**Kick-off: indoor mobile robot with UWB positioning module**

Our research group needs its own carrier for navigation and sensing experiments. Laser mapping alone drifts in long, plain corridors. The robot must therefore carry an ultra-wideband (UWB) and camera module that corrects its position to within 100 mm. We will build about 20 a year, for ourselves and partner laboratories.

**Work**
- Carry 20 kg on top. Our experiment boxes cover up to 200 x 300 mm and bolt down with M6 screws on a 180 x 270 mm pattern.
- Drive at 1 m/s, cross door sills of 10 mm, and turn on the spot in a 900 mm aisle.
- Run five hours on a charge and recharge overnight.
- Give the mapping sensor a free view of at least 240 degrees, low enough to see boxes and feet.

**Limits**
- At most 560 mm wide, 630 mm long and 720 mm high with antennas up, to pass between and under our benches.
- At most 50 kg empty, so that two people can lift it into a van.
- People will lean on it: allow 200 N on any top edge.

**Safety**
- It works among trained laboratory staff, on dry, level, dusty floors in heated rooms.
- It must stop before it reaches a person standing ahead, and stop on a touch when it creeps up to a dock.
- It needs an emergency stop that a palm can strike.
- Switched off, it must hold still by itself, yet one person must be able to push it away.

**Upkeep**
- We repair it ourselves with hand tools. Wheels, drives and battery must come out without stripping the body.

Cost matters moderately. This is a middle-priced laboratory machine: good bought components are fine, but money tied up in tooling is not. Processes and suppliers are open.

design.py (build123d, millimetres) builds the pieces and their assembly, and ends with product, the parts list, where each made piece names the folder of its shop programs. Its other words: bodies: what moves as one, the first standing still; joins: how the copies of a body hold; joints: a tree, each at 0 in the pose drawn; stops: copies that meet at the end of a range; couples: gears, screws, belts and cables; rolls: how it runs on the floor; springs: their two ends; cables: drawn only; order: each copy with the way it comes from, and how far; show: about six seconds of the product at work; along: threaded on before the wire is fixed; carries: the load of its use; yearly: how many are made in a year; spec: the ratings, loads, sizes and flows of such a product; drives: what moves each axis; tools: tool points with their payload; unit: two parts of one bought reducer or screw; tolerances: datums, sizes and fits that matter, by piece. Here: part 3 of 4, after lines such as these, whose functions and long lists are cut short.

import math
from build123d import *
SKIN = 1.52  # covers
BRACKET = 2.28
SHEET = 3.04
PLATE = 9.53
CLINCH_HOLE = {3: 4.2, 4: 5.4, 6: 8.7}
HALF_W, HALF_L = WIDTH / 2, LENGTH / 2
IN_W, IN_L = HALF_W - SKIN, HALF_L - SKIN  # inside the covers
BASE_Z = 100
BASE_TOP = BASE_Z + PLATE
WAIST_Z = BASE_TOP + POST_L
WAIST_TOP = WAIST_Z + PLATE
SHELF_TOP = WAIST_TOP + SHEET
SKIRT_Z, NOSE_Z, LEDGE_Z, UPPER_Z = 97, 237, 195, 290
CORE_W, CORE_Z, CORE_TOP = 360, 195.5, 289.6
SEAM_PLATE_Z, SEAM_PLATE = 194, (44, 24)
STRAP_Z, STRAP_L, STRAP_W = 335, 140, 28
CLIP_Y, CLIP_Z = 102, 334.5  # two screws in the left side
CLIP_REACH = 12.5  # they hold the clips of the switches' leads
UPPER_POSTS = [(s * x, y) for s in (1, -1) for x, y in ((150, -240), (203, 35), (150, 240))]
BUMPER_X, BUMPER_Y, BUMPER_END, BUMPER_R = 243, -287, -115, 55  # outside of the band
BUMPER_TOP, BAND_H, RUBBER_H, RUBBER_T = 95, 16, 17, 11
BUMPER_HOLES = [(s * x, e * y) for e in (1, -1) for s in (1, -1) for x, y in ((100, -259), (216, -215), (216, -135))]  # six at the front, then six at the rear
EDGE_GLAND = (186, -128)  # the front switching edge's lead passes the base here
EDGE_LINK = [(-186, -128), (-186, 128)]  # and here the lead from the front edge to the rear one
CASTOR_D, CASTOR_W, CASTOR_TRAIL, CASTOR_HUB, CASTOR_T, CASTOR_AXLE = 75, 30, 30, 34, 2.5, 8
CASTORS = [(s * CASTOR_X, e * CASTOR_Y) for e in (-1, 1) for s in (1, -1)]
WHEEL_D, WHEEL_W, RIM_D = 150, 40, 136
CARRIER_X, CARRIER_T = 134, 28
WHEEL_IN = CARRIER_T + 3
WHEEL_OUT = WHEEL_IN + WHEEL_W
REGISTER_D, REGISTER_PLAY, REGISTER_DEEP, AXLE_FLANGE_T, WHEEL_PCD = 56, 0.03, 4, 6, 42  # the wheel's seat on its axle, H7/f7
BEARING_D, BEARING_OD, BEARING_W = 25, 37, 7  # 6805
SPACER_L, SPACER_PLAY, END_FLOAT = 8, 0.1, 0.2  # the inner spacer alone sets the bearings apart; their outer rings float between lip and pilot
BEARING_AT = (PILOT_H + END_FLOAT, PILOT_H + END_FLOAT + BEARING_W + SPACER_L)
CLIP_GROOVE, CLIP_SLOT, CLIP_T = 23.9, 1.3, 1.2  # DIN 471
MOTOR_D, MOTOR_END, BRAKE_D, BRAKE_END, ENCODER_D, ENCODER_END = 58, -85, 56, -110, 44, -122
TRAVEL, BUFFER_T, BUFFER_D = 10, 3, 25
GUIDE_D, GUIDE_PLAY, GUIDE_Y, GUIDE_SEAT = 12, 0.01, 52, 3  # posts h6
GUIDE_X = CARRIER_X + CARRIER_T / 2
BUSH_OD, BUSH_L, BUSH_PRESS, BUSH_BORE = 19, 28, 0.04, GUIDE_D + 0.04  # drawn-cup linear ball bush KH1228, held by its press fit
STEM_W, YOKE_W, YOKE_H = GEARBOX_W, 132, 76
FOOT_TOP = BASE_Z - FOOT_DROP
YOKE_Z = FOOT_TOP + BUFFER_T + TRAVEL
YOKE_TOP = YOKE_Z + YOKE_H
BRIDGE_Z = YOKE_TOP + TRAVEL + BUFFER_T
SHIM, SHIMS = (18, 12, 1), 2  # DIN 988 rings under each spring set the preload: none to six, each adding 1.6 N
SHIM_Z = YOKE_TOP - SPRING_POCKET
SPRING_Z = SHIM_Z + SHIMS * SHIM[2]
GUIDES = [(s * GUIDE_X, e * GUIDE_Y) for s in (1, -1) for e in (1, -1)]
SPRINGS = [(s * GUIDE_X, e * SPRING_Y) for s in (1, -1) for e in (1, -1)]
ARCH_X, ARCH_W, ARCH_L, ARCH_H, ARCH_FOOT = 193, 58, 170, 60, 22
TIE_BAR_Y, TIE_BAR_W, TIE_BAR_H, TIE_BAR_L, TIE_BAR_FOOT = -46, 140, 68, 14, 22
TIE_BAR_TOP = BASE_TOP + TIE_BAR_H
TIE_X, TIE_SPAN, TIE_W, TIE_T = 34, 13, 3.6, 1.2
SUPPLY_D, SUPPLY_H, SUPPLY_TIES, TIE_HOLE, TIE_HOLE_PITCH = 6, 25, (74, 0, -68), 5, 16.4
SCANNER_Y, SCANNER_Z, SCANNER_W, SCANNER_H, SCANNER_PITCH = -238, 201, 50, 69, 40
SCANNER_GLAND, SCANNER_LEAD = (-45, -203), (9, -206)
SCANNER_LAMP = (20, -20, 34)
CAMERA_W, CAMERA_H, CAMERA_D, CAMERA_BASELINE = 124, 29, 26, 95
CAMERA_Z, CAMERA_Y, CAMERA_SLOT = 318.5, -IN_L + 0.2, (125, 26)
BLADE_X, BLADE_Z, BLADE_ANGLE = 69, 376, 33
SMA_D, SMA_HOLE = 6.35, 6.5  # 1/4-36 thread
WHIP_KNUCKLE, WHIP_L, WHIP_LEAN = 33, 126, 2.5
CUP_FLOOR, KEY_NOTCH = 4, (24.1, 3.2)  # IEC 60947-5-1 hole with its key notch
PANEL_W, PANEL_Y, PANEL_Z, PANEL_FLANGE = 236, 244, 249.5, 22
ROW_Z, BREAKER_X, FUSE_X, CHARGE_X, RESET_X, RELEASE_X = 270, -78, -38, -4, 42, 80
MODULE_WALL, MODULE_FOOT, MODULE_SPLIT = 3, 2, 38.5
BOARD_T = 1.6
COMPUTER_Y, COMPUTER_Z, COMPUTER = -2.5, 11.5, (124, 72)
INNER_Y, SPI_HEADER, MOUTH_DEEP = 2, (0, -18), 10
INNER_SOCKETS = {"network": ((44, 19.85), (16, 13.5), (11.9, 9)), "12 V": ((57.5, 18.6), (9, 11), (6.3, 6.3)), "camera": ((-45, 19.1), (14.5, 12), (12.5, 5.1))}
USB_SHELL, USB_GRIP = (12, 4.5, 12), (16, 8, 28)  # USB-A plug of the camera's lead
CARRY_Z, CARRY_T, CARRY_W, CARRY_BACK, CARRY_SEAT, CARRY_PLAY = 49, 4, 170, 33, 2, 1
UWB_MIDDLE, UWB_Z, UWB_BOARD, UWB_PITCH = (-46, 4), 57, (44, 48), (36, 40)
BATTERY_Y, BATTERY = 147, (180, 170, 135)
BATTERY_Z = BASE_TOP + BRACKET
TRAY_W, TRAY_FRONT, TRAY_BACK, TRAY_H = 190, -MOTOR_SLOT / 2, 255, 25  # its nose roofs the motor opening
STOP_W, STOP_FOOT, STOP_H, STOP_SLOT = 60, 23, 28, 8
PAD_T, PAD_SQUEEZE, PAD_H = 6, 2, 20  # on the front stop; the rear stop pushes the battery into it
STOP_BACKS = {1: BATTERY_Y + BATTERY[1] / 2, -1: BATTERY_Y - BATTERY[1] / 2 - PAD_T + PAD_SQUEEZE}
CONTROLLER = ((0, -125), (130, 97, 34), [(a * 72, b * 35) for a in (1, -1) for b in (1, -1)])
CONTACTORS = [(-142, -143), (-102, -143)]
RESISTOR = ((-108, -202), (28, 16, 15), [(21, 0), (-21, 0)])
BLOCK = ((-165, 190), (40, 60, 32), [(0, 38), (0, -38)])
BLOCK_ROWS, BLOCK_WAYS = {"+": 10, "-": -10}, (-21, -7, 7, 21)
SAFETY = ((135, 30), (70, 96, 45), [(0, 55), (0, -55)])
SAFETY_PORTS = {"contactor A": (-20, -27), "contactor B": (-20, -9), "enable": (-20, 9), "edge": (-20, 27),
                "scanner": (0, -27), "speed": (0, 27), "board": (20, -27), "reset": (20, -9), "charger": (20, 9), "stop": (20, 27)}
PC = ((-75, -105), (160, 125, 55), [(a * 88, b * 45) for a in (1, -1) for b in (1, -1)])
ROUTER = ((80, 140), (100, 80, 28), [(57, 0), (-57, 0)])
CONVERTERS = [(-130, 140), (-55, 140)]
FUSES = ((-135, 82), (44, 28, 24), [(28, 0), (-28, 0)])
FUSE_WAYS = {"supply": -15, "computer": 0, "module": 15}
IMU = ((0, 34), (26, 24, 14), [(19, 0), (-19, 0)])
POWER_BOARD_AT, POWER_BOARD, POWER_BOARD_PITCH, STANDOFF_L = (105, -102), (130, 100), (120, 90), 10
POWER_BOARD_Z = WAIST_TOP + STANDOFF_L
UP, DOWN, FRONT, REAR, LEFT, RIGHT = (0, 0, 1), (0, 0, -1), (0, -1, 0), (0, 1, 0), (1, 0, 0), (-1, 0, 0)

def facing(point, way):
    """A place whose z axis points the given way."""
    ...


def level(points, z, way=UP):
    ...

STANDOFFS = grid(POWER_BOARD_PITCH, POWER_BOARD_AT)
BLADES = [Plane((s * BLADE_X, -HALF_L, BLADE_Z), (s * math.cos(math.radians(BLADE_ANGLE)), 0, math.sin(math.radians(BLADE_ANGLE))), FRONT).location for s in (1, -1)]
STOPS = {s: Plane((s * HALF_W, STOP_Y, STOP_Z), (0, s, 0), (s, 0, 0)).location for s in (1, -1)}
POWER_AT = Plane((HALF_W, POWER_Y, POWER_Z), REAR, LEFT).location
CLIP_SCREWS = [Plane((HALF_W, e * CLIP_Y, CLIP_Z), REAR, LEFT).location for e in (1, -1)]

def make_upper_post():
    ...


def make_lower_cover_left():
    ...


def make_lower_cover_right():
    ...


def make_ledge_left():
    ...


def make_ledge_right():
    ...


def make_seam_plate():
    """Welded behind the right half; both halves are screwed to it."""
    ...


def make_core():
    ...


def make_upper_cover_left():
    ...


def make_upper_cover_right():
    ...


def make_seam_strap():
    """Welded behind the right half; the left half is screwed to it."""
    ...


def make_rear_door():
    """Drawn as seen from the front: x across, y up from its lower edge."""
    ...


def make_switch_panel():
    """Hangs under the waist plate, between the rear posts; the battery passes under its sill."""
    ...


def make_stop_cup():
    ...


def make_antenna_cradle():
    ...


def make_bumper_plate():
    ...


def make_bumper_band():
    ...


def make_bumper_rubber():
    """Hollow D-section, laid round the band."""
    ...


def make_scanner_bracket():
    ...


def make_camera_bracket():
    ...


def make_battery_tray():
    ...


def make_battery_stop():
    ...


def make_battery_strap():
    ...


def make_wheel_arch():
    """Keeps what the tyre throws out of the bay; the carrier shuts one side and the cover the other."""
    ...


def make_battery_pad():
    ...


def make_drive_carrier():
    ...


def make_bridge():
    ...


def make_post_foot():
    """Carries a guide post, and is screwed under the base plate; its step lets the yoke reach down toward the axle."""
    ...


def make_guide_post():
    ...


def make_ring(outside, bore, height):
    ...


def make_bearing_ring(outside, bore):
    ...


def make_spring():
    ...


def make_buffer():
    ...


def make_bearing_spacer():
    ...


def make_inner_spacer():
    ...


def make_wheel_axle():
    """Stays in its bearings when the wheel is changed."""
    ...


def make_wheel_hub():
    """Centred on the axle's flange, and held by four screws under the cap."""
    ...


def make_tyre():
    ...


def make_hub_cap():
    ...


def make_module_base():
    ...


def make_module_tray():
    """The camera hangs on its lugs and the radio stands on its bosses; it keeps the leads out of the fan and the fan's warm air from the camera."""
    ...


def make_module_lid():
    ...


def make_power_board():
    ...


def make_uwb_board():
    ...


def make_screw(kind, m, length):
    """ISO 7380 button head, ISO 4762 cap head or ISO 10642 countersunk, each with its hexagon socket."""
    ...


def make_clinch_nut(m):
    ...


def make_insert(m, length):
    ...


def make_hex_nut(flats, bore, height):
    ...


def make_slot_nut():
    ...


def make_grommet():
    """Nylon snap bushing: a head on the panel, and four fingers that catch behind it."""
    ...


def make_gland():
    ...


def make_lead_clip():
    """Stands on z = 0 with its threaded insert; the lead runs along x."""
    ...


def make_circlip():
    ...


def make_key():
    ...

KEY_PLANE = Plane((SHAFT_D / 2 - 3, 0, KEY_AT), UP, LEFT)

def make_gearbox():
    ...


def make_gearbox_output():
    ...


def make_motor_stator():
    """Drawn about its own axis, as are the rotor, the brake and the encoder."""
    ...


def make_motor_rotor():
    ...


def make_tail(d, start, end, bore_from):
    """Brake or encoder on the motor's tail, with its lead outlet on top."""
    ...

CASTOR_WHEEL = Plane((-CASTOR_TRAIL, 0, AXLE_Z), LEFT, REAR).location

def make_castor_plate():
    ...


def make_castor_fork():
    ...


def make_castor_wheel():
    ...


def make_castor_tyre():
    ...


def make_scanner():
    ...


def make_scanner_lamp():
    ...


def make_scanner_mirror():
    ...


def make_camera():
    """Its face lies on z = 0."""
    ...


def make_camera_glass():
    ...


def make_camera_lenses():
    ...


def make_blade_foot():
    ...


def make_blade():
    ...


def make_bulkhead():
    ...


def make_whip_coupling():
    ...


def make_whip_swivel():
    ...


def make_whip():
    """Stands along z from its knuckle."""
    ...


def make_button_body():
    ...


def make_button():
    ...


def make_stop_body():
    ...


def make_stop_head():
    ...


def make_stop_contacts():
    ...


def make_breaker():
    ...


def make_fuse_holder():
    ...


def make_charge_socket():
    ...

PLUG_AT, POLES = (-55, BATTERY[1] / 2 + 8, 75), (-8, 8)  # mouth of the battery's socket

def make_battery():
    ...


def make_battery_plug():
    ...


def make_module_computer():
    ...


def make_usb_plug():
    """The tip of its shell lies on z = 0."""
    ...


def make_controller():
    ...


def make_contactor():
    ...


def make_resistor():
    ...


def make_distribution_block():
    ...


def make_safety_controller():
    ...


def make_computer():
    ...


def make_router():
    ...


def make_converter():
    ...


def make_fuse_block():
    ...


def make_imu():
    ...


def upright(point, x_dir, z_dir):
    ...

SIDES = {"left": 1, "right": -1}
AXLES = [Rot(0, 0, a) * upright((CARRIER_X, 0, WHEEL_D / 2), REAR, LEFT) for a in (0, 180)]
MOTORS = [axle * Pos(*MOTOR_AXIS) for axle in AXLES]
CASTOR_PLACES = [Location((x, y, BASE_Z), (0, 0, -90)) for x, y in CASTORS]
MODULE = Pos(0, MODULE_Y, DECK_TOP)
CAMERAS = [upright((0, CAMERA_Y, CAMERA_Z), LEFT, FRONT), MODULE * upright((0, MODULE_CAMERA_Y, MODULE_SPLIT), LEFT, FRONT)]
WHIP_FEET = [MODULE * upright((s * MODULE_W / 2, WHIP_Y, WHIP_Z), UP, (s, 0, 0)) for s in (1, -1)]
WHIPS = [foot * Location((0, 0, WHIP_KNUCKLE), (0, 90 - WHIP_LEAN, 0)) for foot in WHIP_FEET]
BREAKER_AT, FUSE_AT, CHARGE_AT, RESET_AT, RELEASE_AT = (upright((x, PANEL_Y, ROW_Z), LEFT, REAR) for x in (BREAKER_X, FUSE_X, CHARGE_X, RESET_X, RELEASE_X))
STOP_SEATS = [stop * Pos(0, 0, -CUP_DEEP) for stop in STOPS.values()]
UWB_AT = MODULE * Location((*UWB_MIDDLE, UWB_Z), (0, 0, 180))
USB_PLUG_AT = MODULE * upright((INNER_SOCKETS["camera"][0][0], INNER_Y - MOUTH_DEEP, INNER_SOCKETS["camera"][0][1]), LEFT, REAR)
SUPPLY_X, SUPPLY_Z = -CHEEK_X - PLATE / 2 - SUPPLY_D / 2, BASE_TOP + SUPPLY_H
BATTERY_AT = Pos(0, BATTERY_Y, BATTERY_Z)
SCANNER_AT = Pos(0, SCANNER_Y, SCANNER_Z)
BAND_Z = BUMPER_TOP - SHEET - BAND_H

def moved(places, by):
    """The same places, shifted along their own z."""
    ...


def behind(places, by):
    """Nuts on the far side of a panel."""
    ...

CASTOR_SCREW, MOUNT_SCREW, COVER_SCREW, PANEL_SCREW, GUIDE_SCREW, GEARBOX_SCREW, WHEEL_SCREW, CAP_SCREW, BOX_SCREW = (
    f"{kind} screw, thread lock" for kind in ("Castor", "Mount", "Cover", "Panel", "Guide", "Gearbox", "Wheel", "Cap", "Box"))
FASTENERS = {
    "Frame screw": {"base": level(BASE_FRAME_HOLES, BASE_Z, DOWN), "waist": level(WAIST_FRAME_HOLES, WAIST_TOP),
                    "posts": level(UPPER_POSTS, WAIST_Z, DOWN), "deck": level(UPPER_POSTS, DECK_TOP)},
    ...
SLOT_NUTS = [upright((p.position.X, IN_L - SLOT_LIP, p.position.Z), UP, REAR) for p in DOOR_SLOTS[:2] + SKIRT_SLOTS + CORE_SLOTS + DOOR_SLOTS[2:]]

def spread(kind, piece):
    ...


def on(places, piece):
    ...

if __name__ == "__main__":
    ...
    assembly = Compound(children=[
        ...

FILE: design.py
        *on([Pos(x, y, WAIST_TOP) for x, y in UPPER_POSTS], make_upper_post()),  # Upper post
        Pos(0, 0, SKIRT_Z) * make_lower_cover_left(),  # Lower cover left-1
        Pos(0, 0, SKIRT_Z) * make_lower_cover_right(),  # Lower cover right-1
        Pos(0, 0, LEDGE_Z) * make_ledge_left(),  # Ledge left-1
        Pos(0, 0, LEDGE_Z) * make_ledge_right(),  # Ledge right-1
        upright((0, -IN_L, SEAM_PLATE_Z), LEFT, REAR) * make_seam_plate(),  # Seam plate-1
        Pos(0, 0, CORE_Z) * make_core(),  # Waist core-1
        Pos(0, 0, UPPER_Z) * make_upper_cover_left(),  # Upper cover left-1
        Pos(0, 0, UPPER_Z) * make_upper_cover_right(),  # Upper cover right-1
        *on([upright((0, y, STRAP_Z), LEFT, FRONT) for y in (BRACKET - IN_L, IN_L)], make_seam_strap()),  # Seam strap
        upright((0, HALF_L, SKIRT_Z), LEFT, FRONT) * make_rear_door(),  # Service panel-1
        Pos(0, PANEL_Y, ROW_Z) * make_switch_panel(),  # Switch panel-1
        *on(behind(CLIP_SCREWS, SKIN), make_lead_clip()),  # Lead clip
        *on(STOPS.values(), make_stop_cup()),  # Stop cup
        *on([Location((0, 0, BUMPER_TOP - SHEET), (0, 0, a)) for a in (0, 180)], make_bumper_plate()),  # Bumper plate
        *on([Location((0, 0, BAND_Z), (0, 0, a)) for a in (0, 180)], make_bumper_band()),  # Bumper band
        *on([Location((0, 0, BUMPER_TOP - RUBBER_H / 2), (0, 0, a)) for a in (0, 180)], make_bumper_rubber()),  # Bumper rubber
        *on(level(BUMPER_HOLES, BUMPER_TOP), make_ring(10, 5.3, BASE_Z - BUMPER_TOP)),  # Bumper spacer
        *on(CASTOR_PLACES, make_castor_plate()),  # Castor plate
        *on(CASTOR_PLACES, make_castor_fork()),  # Castor fork
        *on([p * CASTOR_WHEEL for p in CASTOR_PLACES], make_castor_wheel()),  # Castor wheel
        *on([p * CASTOR_WHEEL for p in CASTOR_PLACES], make_castor_tyre()),  # Castor tyre
        *on(AXLES, make_drive_carrier()),  # Drive carrier
        *on([Pos(x, y, z) for z in (YOKE_Z + 1, YOKE_TOP - 1 - BUSH_L) for x, y in GUIDES], make_ring(BUSH_OD + BUSH_PRESS, BUSH_BORE, BUSH_L)),  # Guide bush
        *on([Location((x, y, FOOT_TOP - PLATE), (0, 0, math.copysign(90, y))) for x, y in GUIDES], make_post_foot()),  # Post foot
        *on([Pos(x, y, FOOT_TOP - GUIDE_SEAT) for x, y in GUIDES], make_guide_post()),  # Guide post
        *on([Pos(x, y, z) for z in (FOOT_TOP, BRIDGE_Z - BUFFER_T) for x, y in GUIDES], make_buffer()),  # Buffer
        *on([Pos(x, y, SHIM_Z + k * SHIM[2]) for k in range(SHIMS) for x, y in SPRINGS], make_ring(*SHIM)),  # Spring shim
        *on([Pos(x, y, SPRING_Z) for x, y in SPRINGS], make_spring()),  # Suspension spring
        *on([Location((s * GUIDE_X, 0, BRIDGE_Z), (0, 0, 90)) for s in (1, -1)], make_bridge()),  # Bridge
        *on([Location((s * ARCH_X, 0, BASE_TOP), (0, 0, 90)) for s in (1, -1)], make_wheel_arch()),  # Wheel arch
        *on([axle * Pos(0, 0, z) for axle in AXLES for z in BEARING_AT], make_bearing_ring(BEARING_OD, 29)),  # Wheel bearing outer ring
        *on([axle * Pos(0, 0, z) for axle in AXLES for z in BEARING_AT], make_bearing_ring(28.8, BEARING_D)),  # Wheel bearing inner ring
        *on(moved(AXLES, BEARING_AT[0] + BEARING_W + SPACER_PLAY / 2), make_bearing_spacer()),  # Bearing spacer
        *on(moved(AXLES, BEARING_AT[0] + BEARING_W), make_inner_spacer()),  # Inner spacer
        *on(moved(AXLES, BEARING_AT[0] - CLIP_SLOT + 0.05), make_circlip()),  # Circlip
        *on(AXLES, make_wheel_axle()),  # Wheel axle
        *on(AXLES, make_wheel_hub()),  # Wheel hub
        *on(moved(AXLES, WHEEL_IN), make_tyre()),  # Tyre
        *on(moved(AXLES, WHEEL_OUT - SKIN), make_hub_cap()),  # Hub cap
        *on([axle * KEY_PLANE.location for axle in AXLES], make_key()),  # Key
        *on(AXLES, make_gearbox()),  # Gearbox
        *on(AXLES, make_gearbox_output()),  # Gearbox output
        *on(MOTORS, make_motor_stator()),  # Motor stator
        *on(MOTORS, make_motor_rotor()),  # Motor rotor
        *on(MOTORS, make_tail(BRAKE_D, BRAKE_END, MOTOR_END, BRAKE_END)),  # Motor brake
        *on(MOTORS, make_tail(ENCODER_D, ENCODER_END, BRAKE_END, ENCODER_END + 2)),  # Motor encoder
        Pos(0, TRAY_FRONT, BASE_TOP) * make_battery_tray(),  # Battery tray-1
        *on([Location((0, y, BATTERY_Z), (0, 0, 90 - 90 * e)) for e, y in STOP_BACKS.items()], make_battery_stop()),  # Battery stop
        Pos(0, BATTERY_Y, BASE_TOP) * make_battery_strap(),  # Battery strap-1
        upright((0, STOP_BACKS[-1], BATTERY_Z + STOP_H - 1 - PAD_H / 2), LEFT, REAR) * make_battery_pad(),  # Foam pad-1
        BATTERY_AT * make_battery(),  # Battery-1
        BATTERY_AT * Pos(PLUG_AT) * make_battery_plug(),  # Battery plug-1
        Pos(*CONTROLLER[0], BASE_TOP) * make_controller(),  # Motor controller-1
        *on([Pos(x, y, BASE_TOP) for x, y in CONTACTORS], make_contactor()),  # Contactor
        Pos(*RESISTOR[0], BASE_TOP) * make_resistor(),  # Precharge resistor-1
        Pos(*BLOCK[0], BASE_TOP) * make_distribution_block(),  # Distribution block-1
        Pos(*SAFETY[0], SHELF_TOP) * make_safety_controller(),  # Safety controller-1
        Pos(*PC[0], SHELF_TOP) * make_computer(),  # Navigation computer-1
        Pos(*ROUTER[0], SHELF_TOP) * make_router(),  # Router-1
        Pos(*CONVERTERS[0], SHELF_TOP) * make_converter(),  # Converter 12 V-1
        Pos(*CONVERTERS[1], SHELF_TOP) * make_converter(),  # Converter 5 V-1
        Pos(*FUSES[0], SHELF_TOP) * make_fuse_block(),  # Fuse block-1
        Pos(*IMU[0], SHELF_TOP) * make_imu(),  # Inertial sensor-1
        Pos(*POWER_BOARD_AT, POWER_BOARD_Z) * make_power_board(),  # Power board-1
        *on(level(STANDOFFS, WAIST_TOP), make_ring(CLINCH_HOLE[3], 3, STANDOFF_L)),  # Standoff
        Pos(0, SCANNER_Y, BASE_TOP) * make_scanner_bracket(),  # Scanner bracket-1
        SCANNER_AT * make_scanner(),  # Laser scanner-1
        SCANNER_AT * make_scanner_mirror(),  # Scanner mirror-1
        SCANNER_AT * Pos(SCANNER_LAMP) * make_scanner_lamp(),  # Scanner lamp-1
        *on([facing((*SCANNER_GLAND, WAIST_Z), DOWN), *level([EDGE_GLAND, *EDGE_LINK], BASE_TOP)], make_gland()),  # Cable gland
        Pos(0, CAMERA_Y + CAMERA_D, WAIST_TOP) * make_camera_bracket(),  # Camera bracket-1
        *on(CAMERAS, make_camera()),  # Depth camera
        *on(CAMERAS, make_camera_glass()),  # Camera glass
        *on(CAMERAS, make_camera_lenses()),  # Camera lenses
        *on(BLADES, make_blade_foot()),  # Blade antenna foot
        *on(BLADES, make_blade()),  # Blade antenna
        *on(BLADES, make_antenna_cradle()),  # Antenna cradle
        *on(behind(BLADES, SKIN) + WHIP_FEET, make_hex_nut(8, SMA_D, 2)),  # Antenna nut
        *on(WHIP_FEET, make_bulkhead()),  # Antenna socket
        *on(WHIP_FEET, make_whip_coupling()),  # Whip coupling
        *on(WHIP_FEET, make_whip_swivel()),  # Whip swivel
        *on(WHIPS, make_whip()),  # Whip antenna
        POWER_AT * make_button_body(),  # Power switch-1
        POWER_AT * make_button(),  # Power button-1
        RESET_AT * make_button_body(),  # Reset switch-1
        RESET_AT * make_button(),  # Reset button-1
        RELEASE_AT * make_button_body(),  # Brake release switch-1
        RELEASE_AT * make_button(),  # Brake release button-1
        *on(behind([POWER_AT, RESET_AT, RELEASE_AT], SKIN), make_hex_nut(25, 22, 3)),  # Switch nut
        *on(STOP_SEATS, make_stop_body()),  # Emergency stop body
        *on(STOP_SEATS, make_stop_head()),  # Emergency stop head
        *on(moved(STOP_SEATS, -CUP_FLOOR - 6), make_ring(29, 22, 6)),  # Emergency stop nut
        *on(STOP_SEATS, make_stop_contacts()),  # Emergency stop contacts
        BREAKER_AT * make_breaker(),  # Main breaker-1
        FUSE_AT * make_fuse_holder(),  # Charging fuse-1
        *on([BREAKER_AT, *behind([FUSE_AT], SKIN)], make_hex_nut(15, 12, 2.5)),  # Panel nut
        CHARGE_AT * make_charge_socket(),  # Charging socket-1
        CHARGE_AT * make_hex_nut(23, 20, 2),  # Socket nut-1
        MODULE * make_module_base(),  # Module base-1
        MODULE * make_module_tray(),  # Module tray-1
        MODULE * make_module_lid(),  # Module lid-1
        MODULE * Pos(0, 0, COMPUTER_Z) * make_module_computer(),  # Module computer-1
        USB_PLUG_AT * make_usb_plug(),  # Camera lead plug-1

        UWB_AT * make_uwb_board(),  # UWB board-1
        *on(SLOT_NUTS, make_slot_nut()),  # Slot nut
        *spread("Frame screw", make_screw("sunk", 5, 20)),  # Frame screw
        *spread(GUIDE_SCREW, make_screw("button", 6, 16)),  # Guide screw, thread lock
        *spread(CASTOR_SCREW, make_screw("button", 6, 12)),  # Castor screw, thread lock
        *spread("Bumper screw", make_screw("button", 5, 16)),  # Bumper screw
        *spread(GEARBOX_SCREW, make_screw("cap", 5, 70)),  # Gearbox screw, thread lock
        *spread(WHEEL_SCREW, make_screw("button", 6, 12)),  # Wheel screw, thread lock
        *spread(CAP_SCREW, make_screw("button", 3, 8)),  # Cap screw, thread lock
        *spread(MOUNT_SCREW, make_screw("button", 4, 10)),  # Mount screw, thread lock
        *spread(BOX_SCREW, make_screw("button", 4, 8)),  # Box screw, thread lock
        *spread(COVER_SCREW, make_screw("button", 3, 8)),  # Cover screw, thread lock
        *spread(PANEL_SCREW, make_screw("button", 4, 6)),  # Panel screw, thread lock
        *spread("Hatch screw", make_screw("sunk", 3, 8)),  # Hatch screw
        *spread("Board screw", make_screw("button", 3, 6)),  # Board screw
        *spread("Camera screw", make_screw("button", 4, 8)),  # Camera screw
        *spread("Lid screw", make_screw("cap", 3, 12)),  # Lid screw
        *spread("Module screw", make_screw("button", 4, 16)),  # Module screw
        *spread("Clinch nut M3", make_clinch_nut(3)),  # Clinch nut M3
        *spread("Clinch nut M4", make_clinch_nut(4)),  # Clinch nut M4
        *spread("Clinch nut M6", make_clinch_nut(6)),  # Clinch nut M6
        *spread("Insert M3", make_insert(3, 4)),  # Insert M3
        *spread("Insert M4", make_insert(4, 8)),  # Insert M4
        *spread("Grommet", make_grommet()),  # Grommet
    ])


# ======================================================================== product
def each(name, *numbers):
    return [f"{name}-{n}" for n in numbers]


def every(name, count):
    return each(name, *range(1, count + 1))


def named(kind, use="all"):
    """The copies of a fastener that serve one use, each with its place."""
    numbered = [(u, p) for u, places in FASTENERS[kind].items() for p in places]
    return [(f"{kind}-{k}", p) for k, (u, p) in enumerate(numbered, 1) if u == use]


def xyz(vector):
    return [round(v, 4) for v in vector]


def at(place, *point):
    return xyz((place * Pos(*point)).position)


def put(copies, way=None, travel=30):
    copies = [copies] if isinstance(copies, str) else list(copies)
    return {"put": copies, "from": list(way), "travel": travel} if way else {"put": copies}


def fasten(kind, use="all", travel=22):
    """One step for each direction that these fasteners come from."""
    ways = {}
    for name, place in named(kind, use):
        ways.setdefault(tuple(xyz(place.z_axis.direction)), []).append(name)
    return [put(names, way, travel) for way, names in ways.items()]


def group(name, *steps):
    return {"group": name, "steps": list(steps)}


def fixed_in(kind, use, piece, how="press"):
    return [[name, piece, how] for name, _ in named(kind, use)]


def made(name, material, finish, **more):
    return {name: {"folder": name.lower().replace(" ", "_"), "material": material, "finish": finish, **more}}


def bought(name, what, material, finish, grams, **more):
    return {name: {"bought": what, "material": material, "finish": finish, "grams": grams, **more}}


def thread(male, d, pitch, z0, z1, x=0, y=0):
    return {"male": male, "d": d, "pitch": pitch, "from": [x, y, z0], "to": [x, y, z1]}


def lead(d, start, *points, end, bodies=("frame", "frame"), colour="black"):
    """A cable that leaves its first point along start and reaches its last along end."""
    spots = [Vector(*p) for p in points]
    ways = [Vector(start), *((b - a).normalized() + (c - b).normalized() for a, b, c in zip(spots, spots[1:], spots[2:])), Vector(end)]
    for k, leg in enumerate(b - a for a, b in zip(spots, spots[1:])):  # a leg along an axis stays straight
        if leg.length - max(abs(v) for v in leg) < 1e-6:
            ways[max(k, 1):min(k + 2, len(spots) - 1)] = [leg] * (min(k + 2, len(spots) - 1) - max(k, 1))
    return {"d": d, "finish": f"{colour} rubber", "through": [[bodies[k > 0], xyz(p), xyz(w.normalized())] for k, (p, w) in enumerate(zip(spots, ways))]}


def shims(n, layer):
    return each("Spring shim", 4 * layer + 2 * n - 1, 4 * layer + 2 * n)


def drive_steps(n, side):
    """A drive unit is built on the bench, and goes in and comes out from below by the four screws of its feet; the wheel comes off by itself."""
    out, inward, pair = (SIDES[side], 0, 0), (-SIDES[side], 0, 0), (2 * n - 1, 2 * n)
    inner, outer = (each("Wheel bearing outer ring", k) + each("Wheel bearing inner ring", k) for k in pair)
    return [
        group(f"{side} wheel", put(f"Wheel hub-{n}"), put(f"Tyre-{n}", out, 45)),
        group(f"{side} gearmotor", put([f"{p}-{n}" for p in ("Gearbox", "Gearbox output", "Motor stator", "Motor rotor", "Motor brake", "Motor encoder")]),
              put(f"Key-{n}", (0, SIDES[side], 0))),
        *[group(f"post {k}", put(f"Post foot-{k}"), put(f"Guide post-{k}", UP), *fasten(GUIDE_SCREW, f"post {k}"), put(f"Buffer-{k}", UP, 110)) for k in pair],
        # The axle is pressed into the outer bearing while a sleeve backs that one's inner ring; the second is then pressed on by its own inner ring
        group(f"{side} drive", put(f"Drive carrier-{n}"), put(each("Guide bush", *pair), UP, 80), put(each("Guide bush", *(k + 4 for k in pair)), UP, 35),
              put(outer, inward), put(f"Wheel axle-{n}", out, 35), put(f"Inner spacer-{n}", inward), put(f"Bearing spacer-{n}", inward), put(inner, inward), put(f"Circlip-{n}", inward),
              put(f"@{side} gearmotor", inward, 40), *fasten(GEARBOX_SCREW, side, 75), *[put(f"@post {k}", DOWN, 115) for k in pair],
              put(each("Buffer", *(k + 4 for k in pair)), UP), *[put(shims(n, k), UP, 50) for k in range(SHIMS)], put(each("Suspension spring", *pair), UP, 50),
              put(f"Bridge-{n}", UP), *fasten(GUIDE_SCREW, f"{side} bridge")),
        put(f"@{side} drive", DOWN, 110), *fasten(GUIDE_SCREW, f"{side} feet", 40),
        {"put": [f"@{side} wheel"], "path": [xyz(Vector(out) * (REGISTER_DEEP + 1)), [0, 0, -130]]}, *fasten(WHEEL_SCREW, side, 45),
        {"put": [f"Hub cap-{n}"], "path": [xyz(Vector(out) * 3), [0, 0, -130]]}, *fasten(CAP_SCREW, side, 12)]


def camera_unit(n):
    return [f"Depth camera-{n}", f"Camera glass-{n}", f"Camera lenses-{n}"]


def blade_steps(n):
    return [put([f"Blade antenna foot-{n}", f"Blade antenna-{n}"], FRONT), put(f"Antenna nut-{n}", REAR), put(f"Antenna cradle-{n}", FRONT)]


ORDER = [
    put("Base plate-1"), put([*every("Frame cheek", 2), *every("Rear post", 2), "Ledge prop-1"], UP), *fasten("Frame screw", "base"),
    # Drives, castors and bumpers go on with the base upside down
    *drive_steps(1, "left"), *drive_steps(2, "right"),
    *[put([f"Castor {p}-{n}" for p in ("plate", "fork", "wheel", "tyre")], DOWN) for n in (1, 2, 3, 4)],
    *fasten(CASTOR_SCREW, travel=100),
    *[group(f"{end} bumper", put(f"Bumper plate-{n}"), put(f"Bumper band-{n}", DOWN), put(f"Bumper rubber-{n}", UP))  # the rubber is rolled on from one end
      for n, end in ((1, "front"), (2, "rear"))],
    put(every("Bumper spacer", 12), DOWN), put("@front bumper", DOWN, 100),
    {"put": ["@rear bumper"], "path": [[0, 0, -3], [0, 180, 0]]}, *fasten("Bumper screw"),  # the rear one comes from behind, over the castors
    *[put(each("Slot nut", n, n + 1), UP, 150) for n in (1, 3, 5, 7)],
    {"put": ["Motor controller-1"], "path": [[0, 0, 42], [230, 0, 0]]}, put([*every("Contactor", 2), "Precharge resistor-1", "Distribution block-1"], UP),
    *fasten(MOUNT_SCREW, "bay"), put(every("Wheel arch", 2), UP, 60), *fasten(MOUNT_SCREW, "arches"), put(each("Cable gland", 2, 3, 4), UP),
    {"put": ["Tie bar-1"], "path": [[0, 0, 3], [0, 50, 0], [0, 0, 90]]}, *fasten(MOUNT_SCREW, "tie bar"), {"put": every("Motor lead tie", 2), "in_place": "tied"},
    {"put": every("Supply lead tie", 3), "in_place": "tied"},
    {"put": ["Battery tray-1"], "path": [[0, 0, 3], [0, 35, 0], [0, 0, 190]]},
    group("front stop", put("Battery stop-2"), put("Foam pad-1", REAR)), put("@front stop", UP), *fasten(MOUNT_SCREW, "front stop"),
    put("Battery strap-1", UP, 60), *fasten(MOUNT_SCREW, "strap"),
    put("Battery-1", REAR, 220), {"put": ["Battery stop-1"], "path": [[0, 0, 3], [0, 50, 0]]}, *fasten(MOUNT_SCREW, "rear stop"),  # it stays unplugged until the end
    group("scanner", put("Scanner bracket-1"), put(["Laser scanner-1", "Scanner mirror-1", "Scanner lamp-1"], UP), *fasten("Board screw", "scanner")),
    put("@scanner", UP), *fasten(MOUNT_SCREW, "scanner"),
    put("Waist core-1", UP, 100), *fasten(COVER_SCREW, "core"), *fasten(PANEL_SCREW, "core"),
    group("switch panel", put("Switch panel-1"), put("Main breaker-1", FRONT), put("Panel nut-1", REAR), put("Charging fuse-1", REAR, 40), put("Panel nut-2", FRONT, 40),
          put("Charging socket-1", FRONT), put("Socket nut-1", REAR), put(["Reset switch-1", "Reset button-1"], REAR, 45), put("Switch nut-2", FRONT, 40),
          put(["Brake release switch-1", "Brake release button-1"], REAR, 45), put("Switch nut-3", FRONT, 40)),
    group("upper frame", put("Waist plate-1"), put(every("Upper post", 6), UP), *fasten("Frame screw", "posts"), put("Cable gland-1", DOWN),
          put("@switch panel", DOWN), *fasten(MOUNT_SCREW, "switches")),
    put("@upper frame", UP, 50), *fasten("Frame screw", "waist"),
    group("shelf", put("Shelf-1"), *fasten("Clinch nut M4"), put(every("Standoff", 4), DOWN), *fasten("Grommet", "shelf"),
          put(["Navigation computer-1", "Router-1", "Converter 12 V-1", "Converter 5 V-1", "Fuse block-1", "Inertial sensor-1", "Safety controller-1"], UP), *fasten(BOX_SCREW),
          put("Power board-1", UP), *fasten("Board screw", "power")),
    put("@shelf", UP, 200), *fasten(MOUNT_SCREW, "shelf"),
    group("front camera", put("Camera bracket-1"), put(camera_unit(1), FRONT), *fasten(PANEL_SCREW, "camera")), put("@front camera", UP), *fasten(MOUNT_SCREW, "camera"),
    group("module lid", put("Module lid-1"), *fasten("Insert M3", "lid")),
    group("module tray", put("Module tray-1"), *fasten("Insert M3", "tray"), put(camera_unit(2), FRONT), *fasten("Camera screw"),
          put("UWB board-1", UP), *fasten("Board screw", "uwb")),
    # The computer's plugs go in before the tray; the leads' other ends go onto camera and radio from above, before the lid
    group("module", put("Module base-1"), *fasten("Insert M3", "base"), *fasten("Insert M4"), *fasten("Grommet", "module"),
          put("Module computer-1", UP, 45), *fasten("Board screw", "computer"), {"put": ["Module lead tie-1"], "in_place": "tied"},
          {"put": ["Camera lead plug-1"], "path": [[0, MOUTH_DEEP + 2, 0], [0, 0, 40]]},
          *[step for n, out, inward in ((1, LEFT, RIGHT), (2, RIGHT, LEFT)) for step in (
              put(f"Antenna socket-{n}", inward, 14), put(f"Antenna nut-{n + 2}", out), put([f"Whip {p}-{n}" for p in ("coupling", "swivel", "antenna")], out))],
          put("@module tray", UP), *fasten("Board screw", "tray"), put("@module lid", UP), *fasten("Lid screw", travel=45)),
    group("deck", put("Deck-1"), put(every("Warning label", 2), UP), put("@module", UP), *fasten("Module screw")), put("@deck", UP), *fasten("Frame screw", "deck"),
    group("seam plate", put("Seam plate-1"), *fasten("Clinch nut M3", "seam")),
    group("lower right", put("Lower cover right-1"), put("@seam plate", REAR), put("Ledge right-1", UP, 50)),
    group("lower left", put("Lower cover left-1"), put("Ledge left-1", UP, 50)),
    put("@lower right", RIGHT, 260), put("@lower left", LEFT, 240), *fasten(COVER_SCREW, "lower"), *fasten(PANEL_SCREW, "lower"),
    *[group(strap, put(f"Seam strap-{n}"), *fasten("Clinch nut M3", strap)) for n, strap in enumerate(("front strap", "rear strap"), 1)],
    *[group(f"{side} stop", put(f"Stop cup-{n}"), put([f"Emergency stop body-{n}", f"Emergency stop head-{n}"], out, 60), put(f"Emergency stop nut-{n}", inward),
            put(f"Emergency stop contacts-{n}", inward)) for n, side, out, inward in ((1, "left", LEFT, RIGHT), (2, "right", RIGHT, LEFT))],
    group("upper right", put("Upper cover right-1"), *fasten("Clinch nut M3", "right cup"), put("@front strap", REAR), put("@rear strap", FRONT), *blade_steps(2),
          put("@right stop", RIGHT, 95), *fasten(COVER_SCREW, "right cup")),
    group("upper left", put("Upper cover left-1"), *fasten("Clinch nut M3", "cup"), *blade_steps(1), put(["Power switch-1", "Power button-1"], LEFT, 45),
          put("Switch nut-1", RIGHT, 40), put("@left stop", LEFT, 95), *fasten(COVER_SCREW, "cup"), put(every("Lead clip", 2), RIGHT), *fasten(COVER_SCREW, "clips")),
    put("@upper right", RIGHT, 260), put("@upper left", LEFT, 260), *fasten(COVER_SCREW, "upper"),
    group("hatch", put("Hatch-1"), *fasten("Clinch nut M6"), *fasten("Grommet", "hatch")), put("@hatch", UP, 12), *fasten("Hatch screw"),
    {"put": ["Battery plug-1"], "path": [[0, 0, 16], [0, 40, 0]]}, put("Service panel-1", REAR), *fasten(PANEL_SCREW, "door"),
]

CASTOR_NAMES = ["front left", "front right", "rear left", "rear right"]
BODIES, JOINTS = {"frame": ["Base plate-1"]}, []


def joint(name, kind, parent, copies, point, axis, **more):
    BODIES[name] = copies
    JOINTS.append({"name": name, "type": kind, "on": parent, "moves": name, "at": xyz(point), "axis": xyz(axis), **more})


for n, (side, s) in enumerate(SIDES.items(), 1):
    axle, pair = (s * CARRIER_X, 0, WHEEL_D / 2), (2 * n - 1, 2 * n)
    joint(f"{side} suspension", "slide", "frame",
          [f"{p}-{n}" for p in ("Drive carrier", "Bearing spacer", "Gearbox", "Motor stator", "Motor brake", "Motor encoder")]
          + each("Guide bush", *pair, *(k + 4 for k in pair)) + each("Wheel bearing outer ring", *pair) + [name for name, _ in named(GEARBOX_SCREW, side)]
          + [name for k in range(SHIMS) for name in shims(n, k)],
          (s * GUIDE_X, GUIDE_Y, YOKE_Z + YOKE_H / 2), UP, range=[-TRAVEL, TRAVEL], holds_by="load")  # the floor holds it against its springs
    joint(f"{side} wheel", "hinge", f"{side} suspension",
          [f"{p}-{n}" for p in ("Wheel axle", "Wheel hub", "Tyre", "Hub cap", "Inner spacer", "Circlip", "Key", "Gearbox output")] + each("Wheel bearing inner ring", *pair)
          + [name for name, _ in named(WHEEL_SCREW, side) + named(CAP_SCREW, side)], axle, LEFT)
    joint(f"{side} rotor", "hinge", f"{side} suspension", [f"Motor rotor-{n}"], MOTORS[n - 1].position, LEFT)
    # The blade swings from level to upright
    joint(f"{side} blade", "hinge", "frame", [f"Blade antenna-{n}", f"Antenna cradle-{n}"], BLADES[n - 1].position, (0, -s, 0),
          range=[-BLADE_ANGLE, 90 - BLADE_ANGLE], holds_by=[f"Blade antenna-{n}", f"Blade antenna foot-{n}"])
    # The swivel itself turns all round; the whip meets the deck a little past level
    joint(f"{side} whip swivel", "hinge", "frame", [f"Whip swivel-{n}"], WHIP_FEET[n - 1].position, LEFT, range=[-90, 90], holds_by=[f"Whip swivel-{n}", f"Whip coupling-{n}"])
    joint(f"{side} whip fold", "hinge", f"{side} whip swivel", [f"Whip antenna-{n}"], WHIPS[n - 1].position, (0, s, 0),
          range=[-WHIP_LEAN, 90 - WHIP_LEAN], holds_by=[f"Whip antenna-{n}", f"Whip swivel-{n}"])
for n, (name, (x, y)) in enumerate(zip(CASTOR_NAMES, CASTORS), 1):
    joint(f"{name} swivel", "hinge", "frame", [f"Castor fork-{n}"], (x, y, BASE_Z), UP)
    joint(f"{name} castor", "hinge", f"{name} swivel", [f"Castor wheel-{n}", f"Castor tyre-{n}"], (x, y + CASTOR_TRAIL, CASTOR_D / 2), LEFT)
joint("scanner mirror", "hinge", "frame", ["Scanner mirror-1"], SCANNER_AT.position, UP)  # turned by the scanner's own motor
for n, (side, s) in enumerate(SIDES.items(), 1):
    joint(f"{side} emergency stop", "slide", "frame", [f"Emergency stop head-{n}"], STOPS[s].position, (-s, 0, 0), range=[0, 5])
joint("power button", "slide", "frame", ["Power button-1"], POWER_AT.position, RIGHT, range=[0, 3])
joint("reset button", "slide", "frame", ["Reset button-1"], RESET_AT.position, FRONT, range=[0, 3])
joint("brake release button", "slide", "frame", ["Brake release button-1"], RELEASE_AT.position, FRONT, range=[0, 3])

# Sockets of the power board, about its middle; each header and its plug carry their own coding key
POWER_SOCKETS = {"supply": (-46, 41), "12 V": (-27, 41), "5 V": (-9, 41), "logic": (9, 41), "right brake": (27, 41), "left brake": (45, 41),
                 "stop": (57, -24), "power switch": (-18, -41), "safety": (16, -41), "release": (42, -41)}
UWB_SOCKET, UWB_ANTENNA_SOCKETS = (0, UWB_BOARD[1] / 2), [(-5, -18), (5, -18)]  # the side-entry header's mouth, and the U.FL sockets


def socket(name):
    return (POWER_BOARD_AT[0] + POWER_SOCKETS[name][0], POWER_BOARD_AT[1] + POWER_SOCKETS[name][1], POWER_BOARD_Z + BOARD_T)


def above(name, high):
    return (*socket(name)[:2], socket(name)[2] + high)


DRIVER_Z, CONTACTOR_Z, CONVERTER_Z, PC_Z, ROUTER_Z = BASE_TOP + 40, BASE_TOP + 44, SHELF_TOP + 30, SHELF_TOP + 27, SHELF_TOP + 15
BATTERY_PLUS, BATTERY_MINUS = (at(BATTERY_AT * Pos(PLUG_AT), x, 0, 34) for x in POLES)
PIN_PLUS, PIN_MINUS = (at(BATTERY_AT * Pos(PLUG_AT), x, 0, -6) for x in POLES)
BREAKER_LINE, BREAKER_LUG, BREAKER_LOAD = at(BREAKER_AT, -10, 0, -SKIN - 39), at(BREAKER_AT, -12.5, 0, -SKIN - 36), at(BREAKER_AT, 10, 0, -SKIN - 39)
(A_IN, A_OUT, A_COIL), (B_IN, B_OUT, B_COIL) = ([(x + dx, y + dy, CONTACTOR_Z) for dx, dy in ((-9, 9), (9, 9), (0, -9))] for x, y in CONTACTORS)


def way(pole, k, high=0):
    """A clamp of the distribution block, or a point above it."""
    return (BLOCK[0][0] + BLOCK_ROWS[pole], BLOCK[0][1] + BLOCK_WAYS[k], BASE_TOP + 36 + high)


def safety(name, high=0):
    return (SAFETY[0][0] + SAFETY_PORTS[name][0], SAFETY[0][1] + SAFETY_PORTS[name][1], SHELF_TOP + 50 + high)


def inner_socket(name, out):
    (x, z), _, _ = INNER_SOCKETS[name]
    return at(MODULE, x, INNER_Y + out, z)


def in_module(*points):
    return [at(MODULE, *point) for point in points]


def fuse(name):
    return (FUSES[0][0] + FUSE_WAYS[name], FUSES[0][1], SHELF_TOP + 28)


def along_cheek(e):
    """The ends of a supply lead's tied run: the upper one for e = 1."""
    return [(SUPPLY_X, y, SUPPLY_Z + e * (SUPPLY_D / 2 + 0.1)) for y in (SUPPLY_TIES[0] + TIE_W, SUPPLY_TIES[-1] - TIE_W)]


def over_bar(x, d):
    """Two points of a lead that lies across the tie bar."""
    return [(x, TIE_BAR_Y + e * TIE_BAR_L / 2, TIE_BAR_TOP + d / 2 + 0.1) for e in (1, -1)]


def up_shelf(x, y):
    """Two points of a lead that rises through a grommet of the shelf."""
    return [(x, y, WAIST_Z - 4), (x, y, SHELF_TOP + 14)]


def in_clip(e):
    return [(IN_W - CLIP_REACH, e * CLIP_Y + d, CLIP_Z) for d in (8, -8)]


# Supply
#   25.6 V, 32 A: battery > main breaker > distribution block; its minus row takes the returns of battery, motor controller, power board and charger, a clamp for each
#   25.6 V, 30 A: block > contactor A > contactor B > motor controller (2 x 15 A); B closes 0.3 s after A, when the resistor across it has charged the controller at 1.2 A
#   25.6 V, 10 A: block > power board; the power switch closes its relay K1, which feeds four fused branches:
#       12 V 10 A converter > fuse block > navigation computer (3 A, fused 5), module (2 A, fused 3); 5 V 3 A converter > router (1.5 A);
#       controller logic (1 A); safety controller, and from its terminals the scanner (1.4 A)
#   29.2 V, 8 A: charger > charging socket > 10 A fuse > battery side of the breaker, so that it charges with the breaker off and the robot dead
#   Each motor (5.5 A rated, 11 A peak) and encoder (5 V) has its own lead to its channel of the motor controller
#   Each brake (24 V, 0.4 A) has its own lead to the power board: safe output > relay K2, which the motor controller closes to drive > brakes; the motors' bus never feeds them
#   Brake release: battery > third NC contacts of both stop buttons > release button > brakes; they lift only while it is held, and never with a stop pressed
#       It works with the robot switched off; the drives give up at 22 V, which leaves a reserve for it
#   Safety controller, outputs: contactor A, contactor B, the brakes' supply, the motor controller's enable inputs
#       Either bumper's switching edge, overspeed, the charger's pilot loop and the release button's second contact drop all four at once
#       The stop buttons' two channels and the scanner's field first call a stop at 2 m/s2, and drop them 0.7 s later (stop category 1)
#       They come back when the reset button is pressed and let go, and both contactors' mirror contacts show them open; after a field stop, 2 s after the field is clear
#   It reads both encoders through the motor controller, and sets the field by the speed: at 1.18 m/s it reaches 0.6 m ahead of the bumper (0.12 to react, 0.35 to brake)
#       In reverse, and docking with the field off, it allows 0.08 m/s, from which the robot stands in 5 of the edge's 6 mm (50 ms, then a skid)
#   The motor controller reports the stop over CAN, and brakes by itself when the computer's heartbeat fails
#   Data: computer > CAN > controller; USB > front camera, inertial sensor; Ethernet > scanner, router > module; module computer > USB camera, SPI UWB board > both whips
#   The right stop button is wired in series with the left one, and the rear edge with the front one; each link has an in-line plug
#   The scanner's and the edges' leads are threaded bare and end in field-wired plugs
CABLES = [
    # Battery, breaker and drive supply
    lead(6, UP, PIN_PLUS, BATTERY_PLUS, (-81, 240, 240), (-108, 236, 243), (-126, 219, 255), (-113, 206.5, 269), BREAKER_LUG, end=LEFT, colour="red"),
    lead(6, UP, PIN_MINUS, BATTERY_MINUS, (-62, 251, 241), (-90, 253, 232), (-116, 239, 218), (-158, 219, 196), way("-", 3), end=DOWN),
    lead(6, FRONT, BREAKER_LOAD, (-80, 178, 269), (-120, 176, 254), (-150, 192, 205), way("+", 2), end=DOWN, colour="red"),
    lead(SUPPLY_D, UP, way("+", 0), (-148, 153, 168), (-131, 104, 136), *along_cheek(-1), (-123, -88, 136), (-135, -109, 173), (-147, -125, 172), A_IN, end=DOWN, colour="red"),
    lead(4, UP, A_OUT, (A_OUT[0] + 11, A_OUT[1], CONTACTOR_Z + 13), B_IN, end=DOWN, colour="red"),
    lead(6, UP, B_OUT, (-74, -149, 178), (-52, -165, DRIVER_Z), end=DOWN, colour="red"),
    lead(SUPPLY_D, UP, way("-", 0), (-171, 157, 184), (-140, 124, 176), (-126, 98, 142), *along_cheek(1), (-119, -96, 149), (-77, -119, 186), (-42, -157, 189),
         (-38, -165, DRIVER_Z), end=DOWN),
    *[lead(2.5, UP, (RESISTOR[0][0] + dx, RESISTOR[0][1], BASE_TOP + 18), (stud[0] - 2, -182, 160), (stud[0], -152, 166), stud, end=(0, 0.7, -0.7), colour="red")
      for dx, stud in ((-8, B_IN), (8, B_OUT))],
    # Power board and charger
    lead(4, UP, way("+", 1), (-148, 165, 205), (-118, 110, 250), (-80, 52, 260), *up_shelf(-68, 37), (-45, 22, 356), (30, -35, 368), above("supply", 26),
         (socket("supply")[0] - 2.5, *socket("supply")[1:]), end=DOWN, colour="red"),
    lead(4, UP, way("-", 1), (-166, 165, 195), (-122, 104, 240), (-78, 46, 252), *up_shelf(-68, 31), (-42, 14, 348), (33, -28, 360), (62, -58, 338),
         (socket("supply")[0] + 2.5, *socket("supply")[1:]), end=DOWN),
    lead(4, FRONT, at(CHARGE_AT, -5.5, 0, -15), (-14, 208, 266), (-32, 196, 263), at(FUSE_AT, -5, 0, -32), end=REAR, colour="red"),
    lead(4, FRONT, at(FUSE_AT, 0, 0, -35), (-46, 190, 277), (-66, 183, 281), (-84, 188, 277), BREAKER_LINE, end=REAR, colour="red"),
    lead(4, FRONT, at(CHARGE_AT, 5.5, 0, -15), (-8, 185, 268), (-60, 160, 266), (-130, 162, 256), (-166, 190, 205), way("-", 2), end=DOWN),
    # Motors, encoders and brakes; each bow takes up the suspension's travel
    *[lead(d, UP, at(motor, 0, r, z), (s * (CARRIER_X + z), 2, 118), (s * (CARRIER_X + z + x) / 2, 12, 152), (s * x, -10, 177), *over_bar(s * x, d),
           (s * (x + port) / 2, -75, 173), (s * port, -85, DRIVER_Z), end=DOWN, bodies=(f"{side} suspension", "frame"))
      for (side, s), motor in zip(SIDES.items(), MOTORS)
      for d, z, r, x, port in ((7, MOTOR_END + 10, MOTOR_D / 2 + 4, TIE_X + 2.8, 52), (5, (ENCODER_END + BRAKE_END) / 2, ENCODER_D / 2 + 3, TIE_X - 3.8, 13))],
    *[lead(4, UP, at(motor, 0, BRAKE_D / 2 + 3, (BRAKE_END + MOTOR_END) / 2), (s * 36.5, 3, 118), (s * 38, 40, 165), (s * 38, 46, 200), (s * 37, 32, 245), *up_shelf(s * 36.5, 30.5),
           *points, above(f"{side} brake", 24), socket(f"{side} brake"), end=DOWN, bodies=(f"{side} suspension", "frame"))
      for (side, s), motor, points in zip(SIDES.items(), MOTORS, ([(52, 4, 346), (120, -36, 352)], [(-15, 12, 338), (50, -20, 346), (112, -46, 352)]))],
    lead(4, UP, socket("logic"), above("logic", 22), (60, -14, 364), (-22, 18, 346), *up_shelf(-43.5, 30.5)[::-1], (-29, 17, 222), (-12, -2, 186), *over_bar(-12, 4),
         (-12, -95, 188), (-5, -140, 186), (0, -165, DRIVER_Z), end=DOWN),
    lead(4, REAR, (-20, -38.5, PC_Z), (0, -8, 326), (30, 28, 338), *up_shelf(36.5, 37.5)[::-1], (20, 26, 222), (14, -2, 186), *over_bar(14, 4), (26, -125, 190), (45, -165, DRIVER_Z),
         end=DOWN, colour="blue"),
    # Stop circuit
    lead(6, UP, socket("safety"), above("safety", 26), (140, -118, 367), (154, -41, 396), safety("board", 20), safety("board"), end=DOWN),
    *[lead(4, UP, safety(name), safety(name, 18), (70, y, high), (-20, 34, high - 12), *up_shelf(x, 37.5)[::-1], (x - 14, 34, 230), (x - 34, -4, 186), (x - 50, -60, 196),
           (coil[0] + 8, -130, 204), (*coil[:2], 185), coil, end=DOWN)
      for name, y, high, x, coil in (("contactor A", 16, 390, -43.5, A_COIL), ("contactor B", 24, 380, -36.5, B_COIL))],
    lead(4, UP, safety("enable"), safety("enable", 12), (84, 36, 376), (50, 31, 350), *up_shelf(43.5, 30.5)[::-1], (52, 24, 222), (58, -2, 186), *over_bar(58, 4), (64, -100, 184),
         (58, -125, DRIVER_Z), end=DOWN),
    lead(4, UP, (58, -104, DRIVER_Z), (62, -90, 174), *over_bar(64, 4)[::-1], (67, -2, 189), (65, 42, 261), *up_shelf(71.5, 38.5), (86, 61, 364), (116, 66, 384),
         safety("speed", 10), safety("speed"), end=DOWN),
    lead(3, REAR, (BUMPER_X + RUBBER_T / 2, BUMPER_END, BUMPER_TOP - RUBBER_H / 2), (238, -100, 84), (212, -104, 78), (191, -121, 80), (*EDGE_GLAND, BASE_Z), (*EDGE_GLAND, BASE_TOP + 16),
         (160, -116, 172), (100, -76, 190), (76, -4, 185), (56, 34, 232), *up_shelf(43.5, 37.5), (52, 46, 352), (88, 55, 378), safety("edge", 12), safety("edge"), end=DOWN),
    lead(3, REAR, (-BUMPER_X - RUBBER_T / 2, BUMPER_END, BUMPER_TOP - RUBBER_H / 2), (-238, -100, 84), (-212, -104, 78), (-191, -121, 80),
         (*EDGE_LINK[0], BASE_Z), (*EDGE_LINK[0], BASE_TOP + 16), (-190, -100, 174), (-193, -74, 178), (-193, 74, 178), (-190, 100, 174),  # over the wheel arch
         (*EDGE_LINK[1], BASE_TOP + 16), (*EDGE_LINK[1], BASE_Z), (-191, 121, 80), (-212, 104, 78), (-238, 100, 84),
         (-BUMPER_X - RUBBER_T / 2, -BUMPER_END, BUMPER_TOP - RUBBER_H / 2), end=REAR),
    lead(5, RIGHT, at(STOP_SEATS[0], 10, 8, -47), (100, 205, 404), (-100, 205, 404), at(STOP_SEATS[1], -10, 8, -47), end=RIGHT),
    lead(3, RIGHT, at(STOP_SEATS[0], -10, 0, -47), (133, 162, 404), (150, 110, 408), (176, 0, 398), (168, -100, 372), above("stop", 24), socket("stop"), end=DOWN),
    lead(6, RIGHT, at(STOP_SEATS[0], 5, 0, -47), (127, 183, 389), (137, 156, 361), (190, 144, 340), *in_clip(1), (203, 72, 346), (190, 60, 378), (168, 57, 386),
         safety("stop", 14), safety("stop"), end=DOWN),
    lead(3, FRONT, at(RESET_AT, 0, 0, -35), (48, 160, 272), (62, 70, 266), *up_shelf(65, 31), (78, 20, 366), (122, 14, 394), safety("reset", 18), safety("reset"), end=DOWN),
    lead(3, FRONT, at(CHARGE_AT, 0, -5.5, -15), (4, 180, 278), (50, 80, 274), *up_shelf(66, 38), (78, 44, 362), (124, 46, 396), safety("charger", 18), safety("charger"), end=DOWN),
    lead(4, FRONT, at(RELEASE_AT, 0, 0, -35), (80, 160, 270), (76, 66, 262), *up_shelf(72, 33), (80, -10, 366), (128, -90, 360), above("release", 24), socket("release"), end=DOWN),
    # Upper tier
    lead(5, RIGHT, at(POWER_AT, 0, 0, -35), (164, -60, 414), (172, -62, 366), (204, -74, 339), *in_clip(-1), (196, -146, 342), (130, -166, 362), above("power switch", 28),
         socket("power switch"), end=DOWN),
    lead(5, UP, socket("12 V"), above("12 V", 45), (20, 20, 402), (-80, 100, 385), (-110, 130, CONVERTER_Z), end=DOWN),
    lead(4, UP, socket("5 V"), above("5 V", 55), (50, 30, 408), (-15, 105, 376), (-35, 130, CONVERTER_Z), end=DOWN),
    lead(5, UP, (-150, 130, CONVERTER_Z), (-150, 106, 356), fuse("supply"), end=DOWN),
    lead(5, UP, fuse("computer"), (-135, 54, 354), (-135, 10, 336), (-135, -38.5, PC_Z), end=FRONT),
    lead(4, UP, (-75, 150, CONVERTER_Z), (-50, 150, 368), (25, 142, 368), (50, 140, SHELF_TOP + 32), end=DOWN),
    lead(5, REAR, (-95, -38.5, PC_Z), (-92, 30, 328), (-10, 64, 326), (36, 72, 320), (44, 96, ROUTER_Z), end=REAR, colour="blue"),
    lead(3, FRONT, (0, 20, SHELF_TOP + 8), (-12, 2, 313), (-45, -12, 324), (-55, -38.5, PC_Z), end=FRONT),
    lead(4, LEFT, (CAMERA_W / 2, CAMERA_Y + 14, CAMERA_Z), (84, -235, 321), (62, -208, 328), (5, -198, 330), (-13, -171.5, PC_Z), end=REAR),
    lead(4.5, (-0.85, 0.5, 0), (-12, SCANNER_Y + 19, 263), (-38, -205.5, 266), (*SCANNER_GLAND, 277), (*SCANNER_GLAND, 310), (-45, -171.5, PC_Z), end=REAR),
    lead(3, (0, 0.6, 0.8), (SCANNER_LEAD[0], SCANNER_Y + SCANNER_W / 2, 218), (*SCANNER_LEAD, 240), (*SCANNER_LEAD, 260), (*SCANNER_LEAD, WAIST_Z), (*SCANNER_LEAD, WAIST_TOP), (*SCANNER_LEAD, 312),
         (21, -193, 358), (66, -110, 390), (122, -22, 396), safety("scanner", 16), safety("scanner"), end=DOWN),
    *[lead(3, REAR, at(foot, 0, 0, -9), (x / 2 + 35 * s, -190, 400), (x, -20, 424), (x, 58, 400), (x, 74, 336), (x + 6, 96, ROUTER_Z), end=REAR)
      for foot, s, x in zip(BLADES, (1, -1), (92, 56))],
    # Module
    *[lead(4.5, start, *inside, (120 + e, 132, 456), (120 + e, 123, 481), (120 + e, 116, 495), (114 + e, 85, 501), (98 + e, -20, 504), (84 + e, -100, 510), (68 + e, -133, 510.5),
           (56 + e, -158, 510.5), (56 + e, -172, 510.5), inner_socket(name, 14), inner_socket(name, -MOUTH_DEEP), end=FRONT)
      for name, e, start, inside in (("12 V", 2.6, UP, [fuse("module"), (-96, 112, 400), (70, 170, 424)]),
                                     ("network", -2.6, FRONT, [(80, 96, ROUTER_Z), (79, 74, 338), (80, 105, 385), (106, 134, 425)]))],
    *[lead(1.5, (-s, 0, 0), at(foot, 0, 0, -MODULE_WALL - 8), *in_module(*points), at(UWB_AT, *port, BOARD_T + 1.5), end=FRONT)
      for foot, s, port, points in zip(WHIP_FEET, (1, -1), UWB_ANTENNA_SOCKETS, ([(56, 40, 40), (10, 46, 42), (-24, 47, 45), (-38, 44, 57)], [(-68, 42, 39), (-58, 46, 54)]))],
    lead(3, RIGHT, *in_module((-CAMERA_W / 2, -42, MODULE_SPLIT), (-75, -32, 37), (-64, -7, 29), (-70, 34, 22), (-56, 44, 19)),
         at(USB_PLUG_AT, 0, 0, USB_SHELL[2] + USB_GRIP[2]), end=FRONT),
    lead(4, FRONT, at(UWB_AT, *UWB_SOCKET, BOARD_T + 2.5), *in_module((-33, -36, 63), (-7, -25, 64), (*SPI_HEADER, CARRY_Z), (*SPI_HEADER, COMPUTER_Z + BOARD_T + 6)),
         end=DOWN, colour="blue"),
]

ALU, SHEET_ALU, WHITE = "aluminium 6061-T6", "aluminium 5052-H32", "#f2f2f0 paint"
GEARMOTOR = "brushless gear motor 24 V 100 W 3000 rpm, parallel-shaft gearbox 20:1, with spring brake 1 N m and encoder 1000 lines"
CASTOR = "swivel castor, top plate 77 x 67, 75 x 30 rubber, 60 kg"
CAMERA = "stereo depth camera, 95 mm baseline, USB 5 V 3.5 W"
SCANNER = "laser scanner 270 degrees, 10 m, 24 V 3.6 W, Ethernet, switched protective fields with 2 outputs, mirror motor with encoder"
BLADE = "blade antenna 2.4 and 5 GHz, stud mount 1/4-36, friction swivel (torque hinge)"
WHIP = "UWB dipole antenna 3.1 to 8 GHz, SMA, friction swivel and knuckle (torque hinge)"
STOP = "emergency stop switch for a 22 mm hole, red mushroom 40, twist release, 3 NC, 10 A"
POWER = "panel push button 22 mm, latching, 5 A, lit 24 V"
RESET = "panel push button 22 mm, momentary, 2 NO, 5 A"
RELEASE = "panel push button 22 mm, momentary, 2 NO, 5 A, amber"
SMA_PITCH = 0.706

product = {
    "name": "Indoor mobile robot with UWB positioning module",
    "yearly": 20,
    "pieces": {
        **made("Base plate", ALU, "aluminium"), **made("Waist plate", ALU, "aluminium"), **made("Deck", ALU, WHITE), **made("Hatch", SHEET_ALU, WHITE),
        **made("Shelf", SHEET_ALU, "aluminium"), **made("Frame cheek", ALU, "aluminium"), **made("Ledge prop", ALU, "aluminium"), **made("Post foot", ALU, "aluminium"),
        **made("Rear post", "aluminium 6063-T6", "aluminium"), **made("Upper post", "aluminium 6063-T6", "aluminium"),
        **{k: v for name in ("Lower cover left", "Lower cover right", "Ledge left", "Ledge right", "Seam plate", "Waist core", "Upper cover left", "Upper cover right",
                             "Seam strap", "Service panel", "Switch panel") for k, v in made(name, SHEET_ALU, WHITE).items()},
        **{k: v for name in ("Bumper plate", "Bumper band", "Scanner bracket", "Camera bracket", "Battery tray", "Battery stop", "Battery strap", "Tie bar", "Hub cap", "Wheel arch")
           for k, v in made(name, SHEET_ALU, "aluminium").items()},
        **made("Foam pad", "foam", "black foam"), **made("Buffer", "rubber NBR", "black rubber"),
        **made("Tyre", "TPU", "black rubber"),
        **made("Drive carrier", ALU, "aluminium"), **made("Bridge", ALU, "aluminium"), **made("Bearing spacer", ALU, "aluminium"), **made("Wheel hub", ALU, "aluminium"),
        **made("Inner spacer", ALU, "aluminium"), **made("Wheel axle", "steel C45", "blackened steel"),
        **made("Guide post", "hardened shaft steel", "bright steel"), **made("Suspension spring", "spring steel", "zinc steel"),
        **made("Stop cup", "PA12", WHITE), **made("Antenna cradle", "PA12", "#0c8a3a paint"),
        **made("Module base", "PA12", "#efeee8 paint"), **made("Module lid", "PA12", "#efeee8 paint"), **made("Module tray", "PA12", "white plastic"),
        **made("Power board", "FR4", "green plastic"), **made("UWB board", "FR4", "blue plastic"),
        **bought("Bumper rubber", "pressure-sensitive safety edge, EPDM hollow D 17 x 11 with contact strip, self-adhesive; front one with a lead at each end, "
                 "rear one with a lead and an 8k2 end resistor", "rubber", "#2b2b2e rubber", 125),
        **bought("Warning label", "printed label 24 x 100 x 0.5, polycarbonate, self-adhesive: do not push sideways, robot can tip", "PC", "#e0b820 plastic", 1.4),
        **bought("Bumper spacer", "round spacer M5 x 5, bore 5.3, outside 10, aluminium", "aluminium", "aluminium", 0.8),
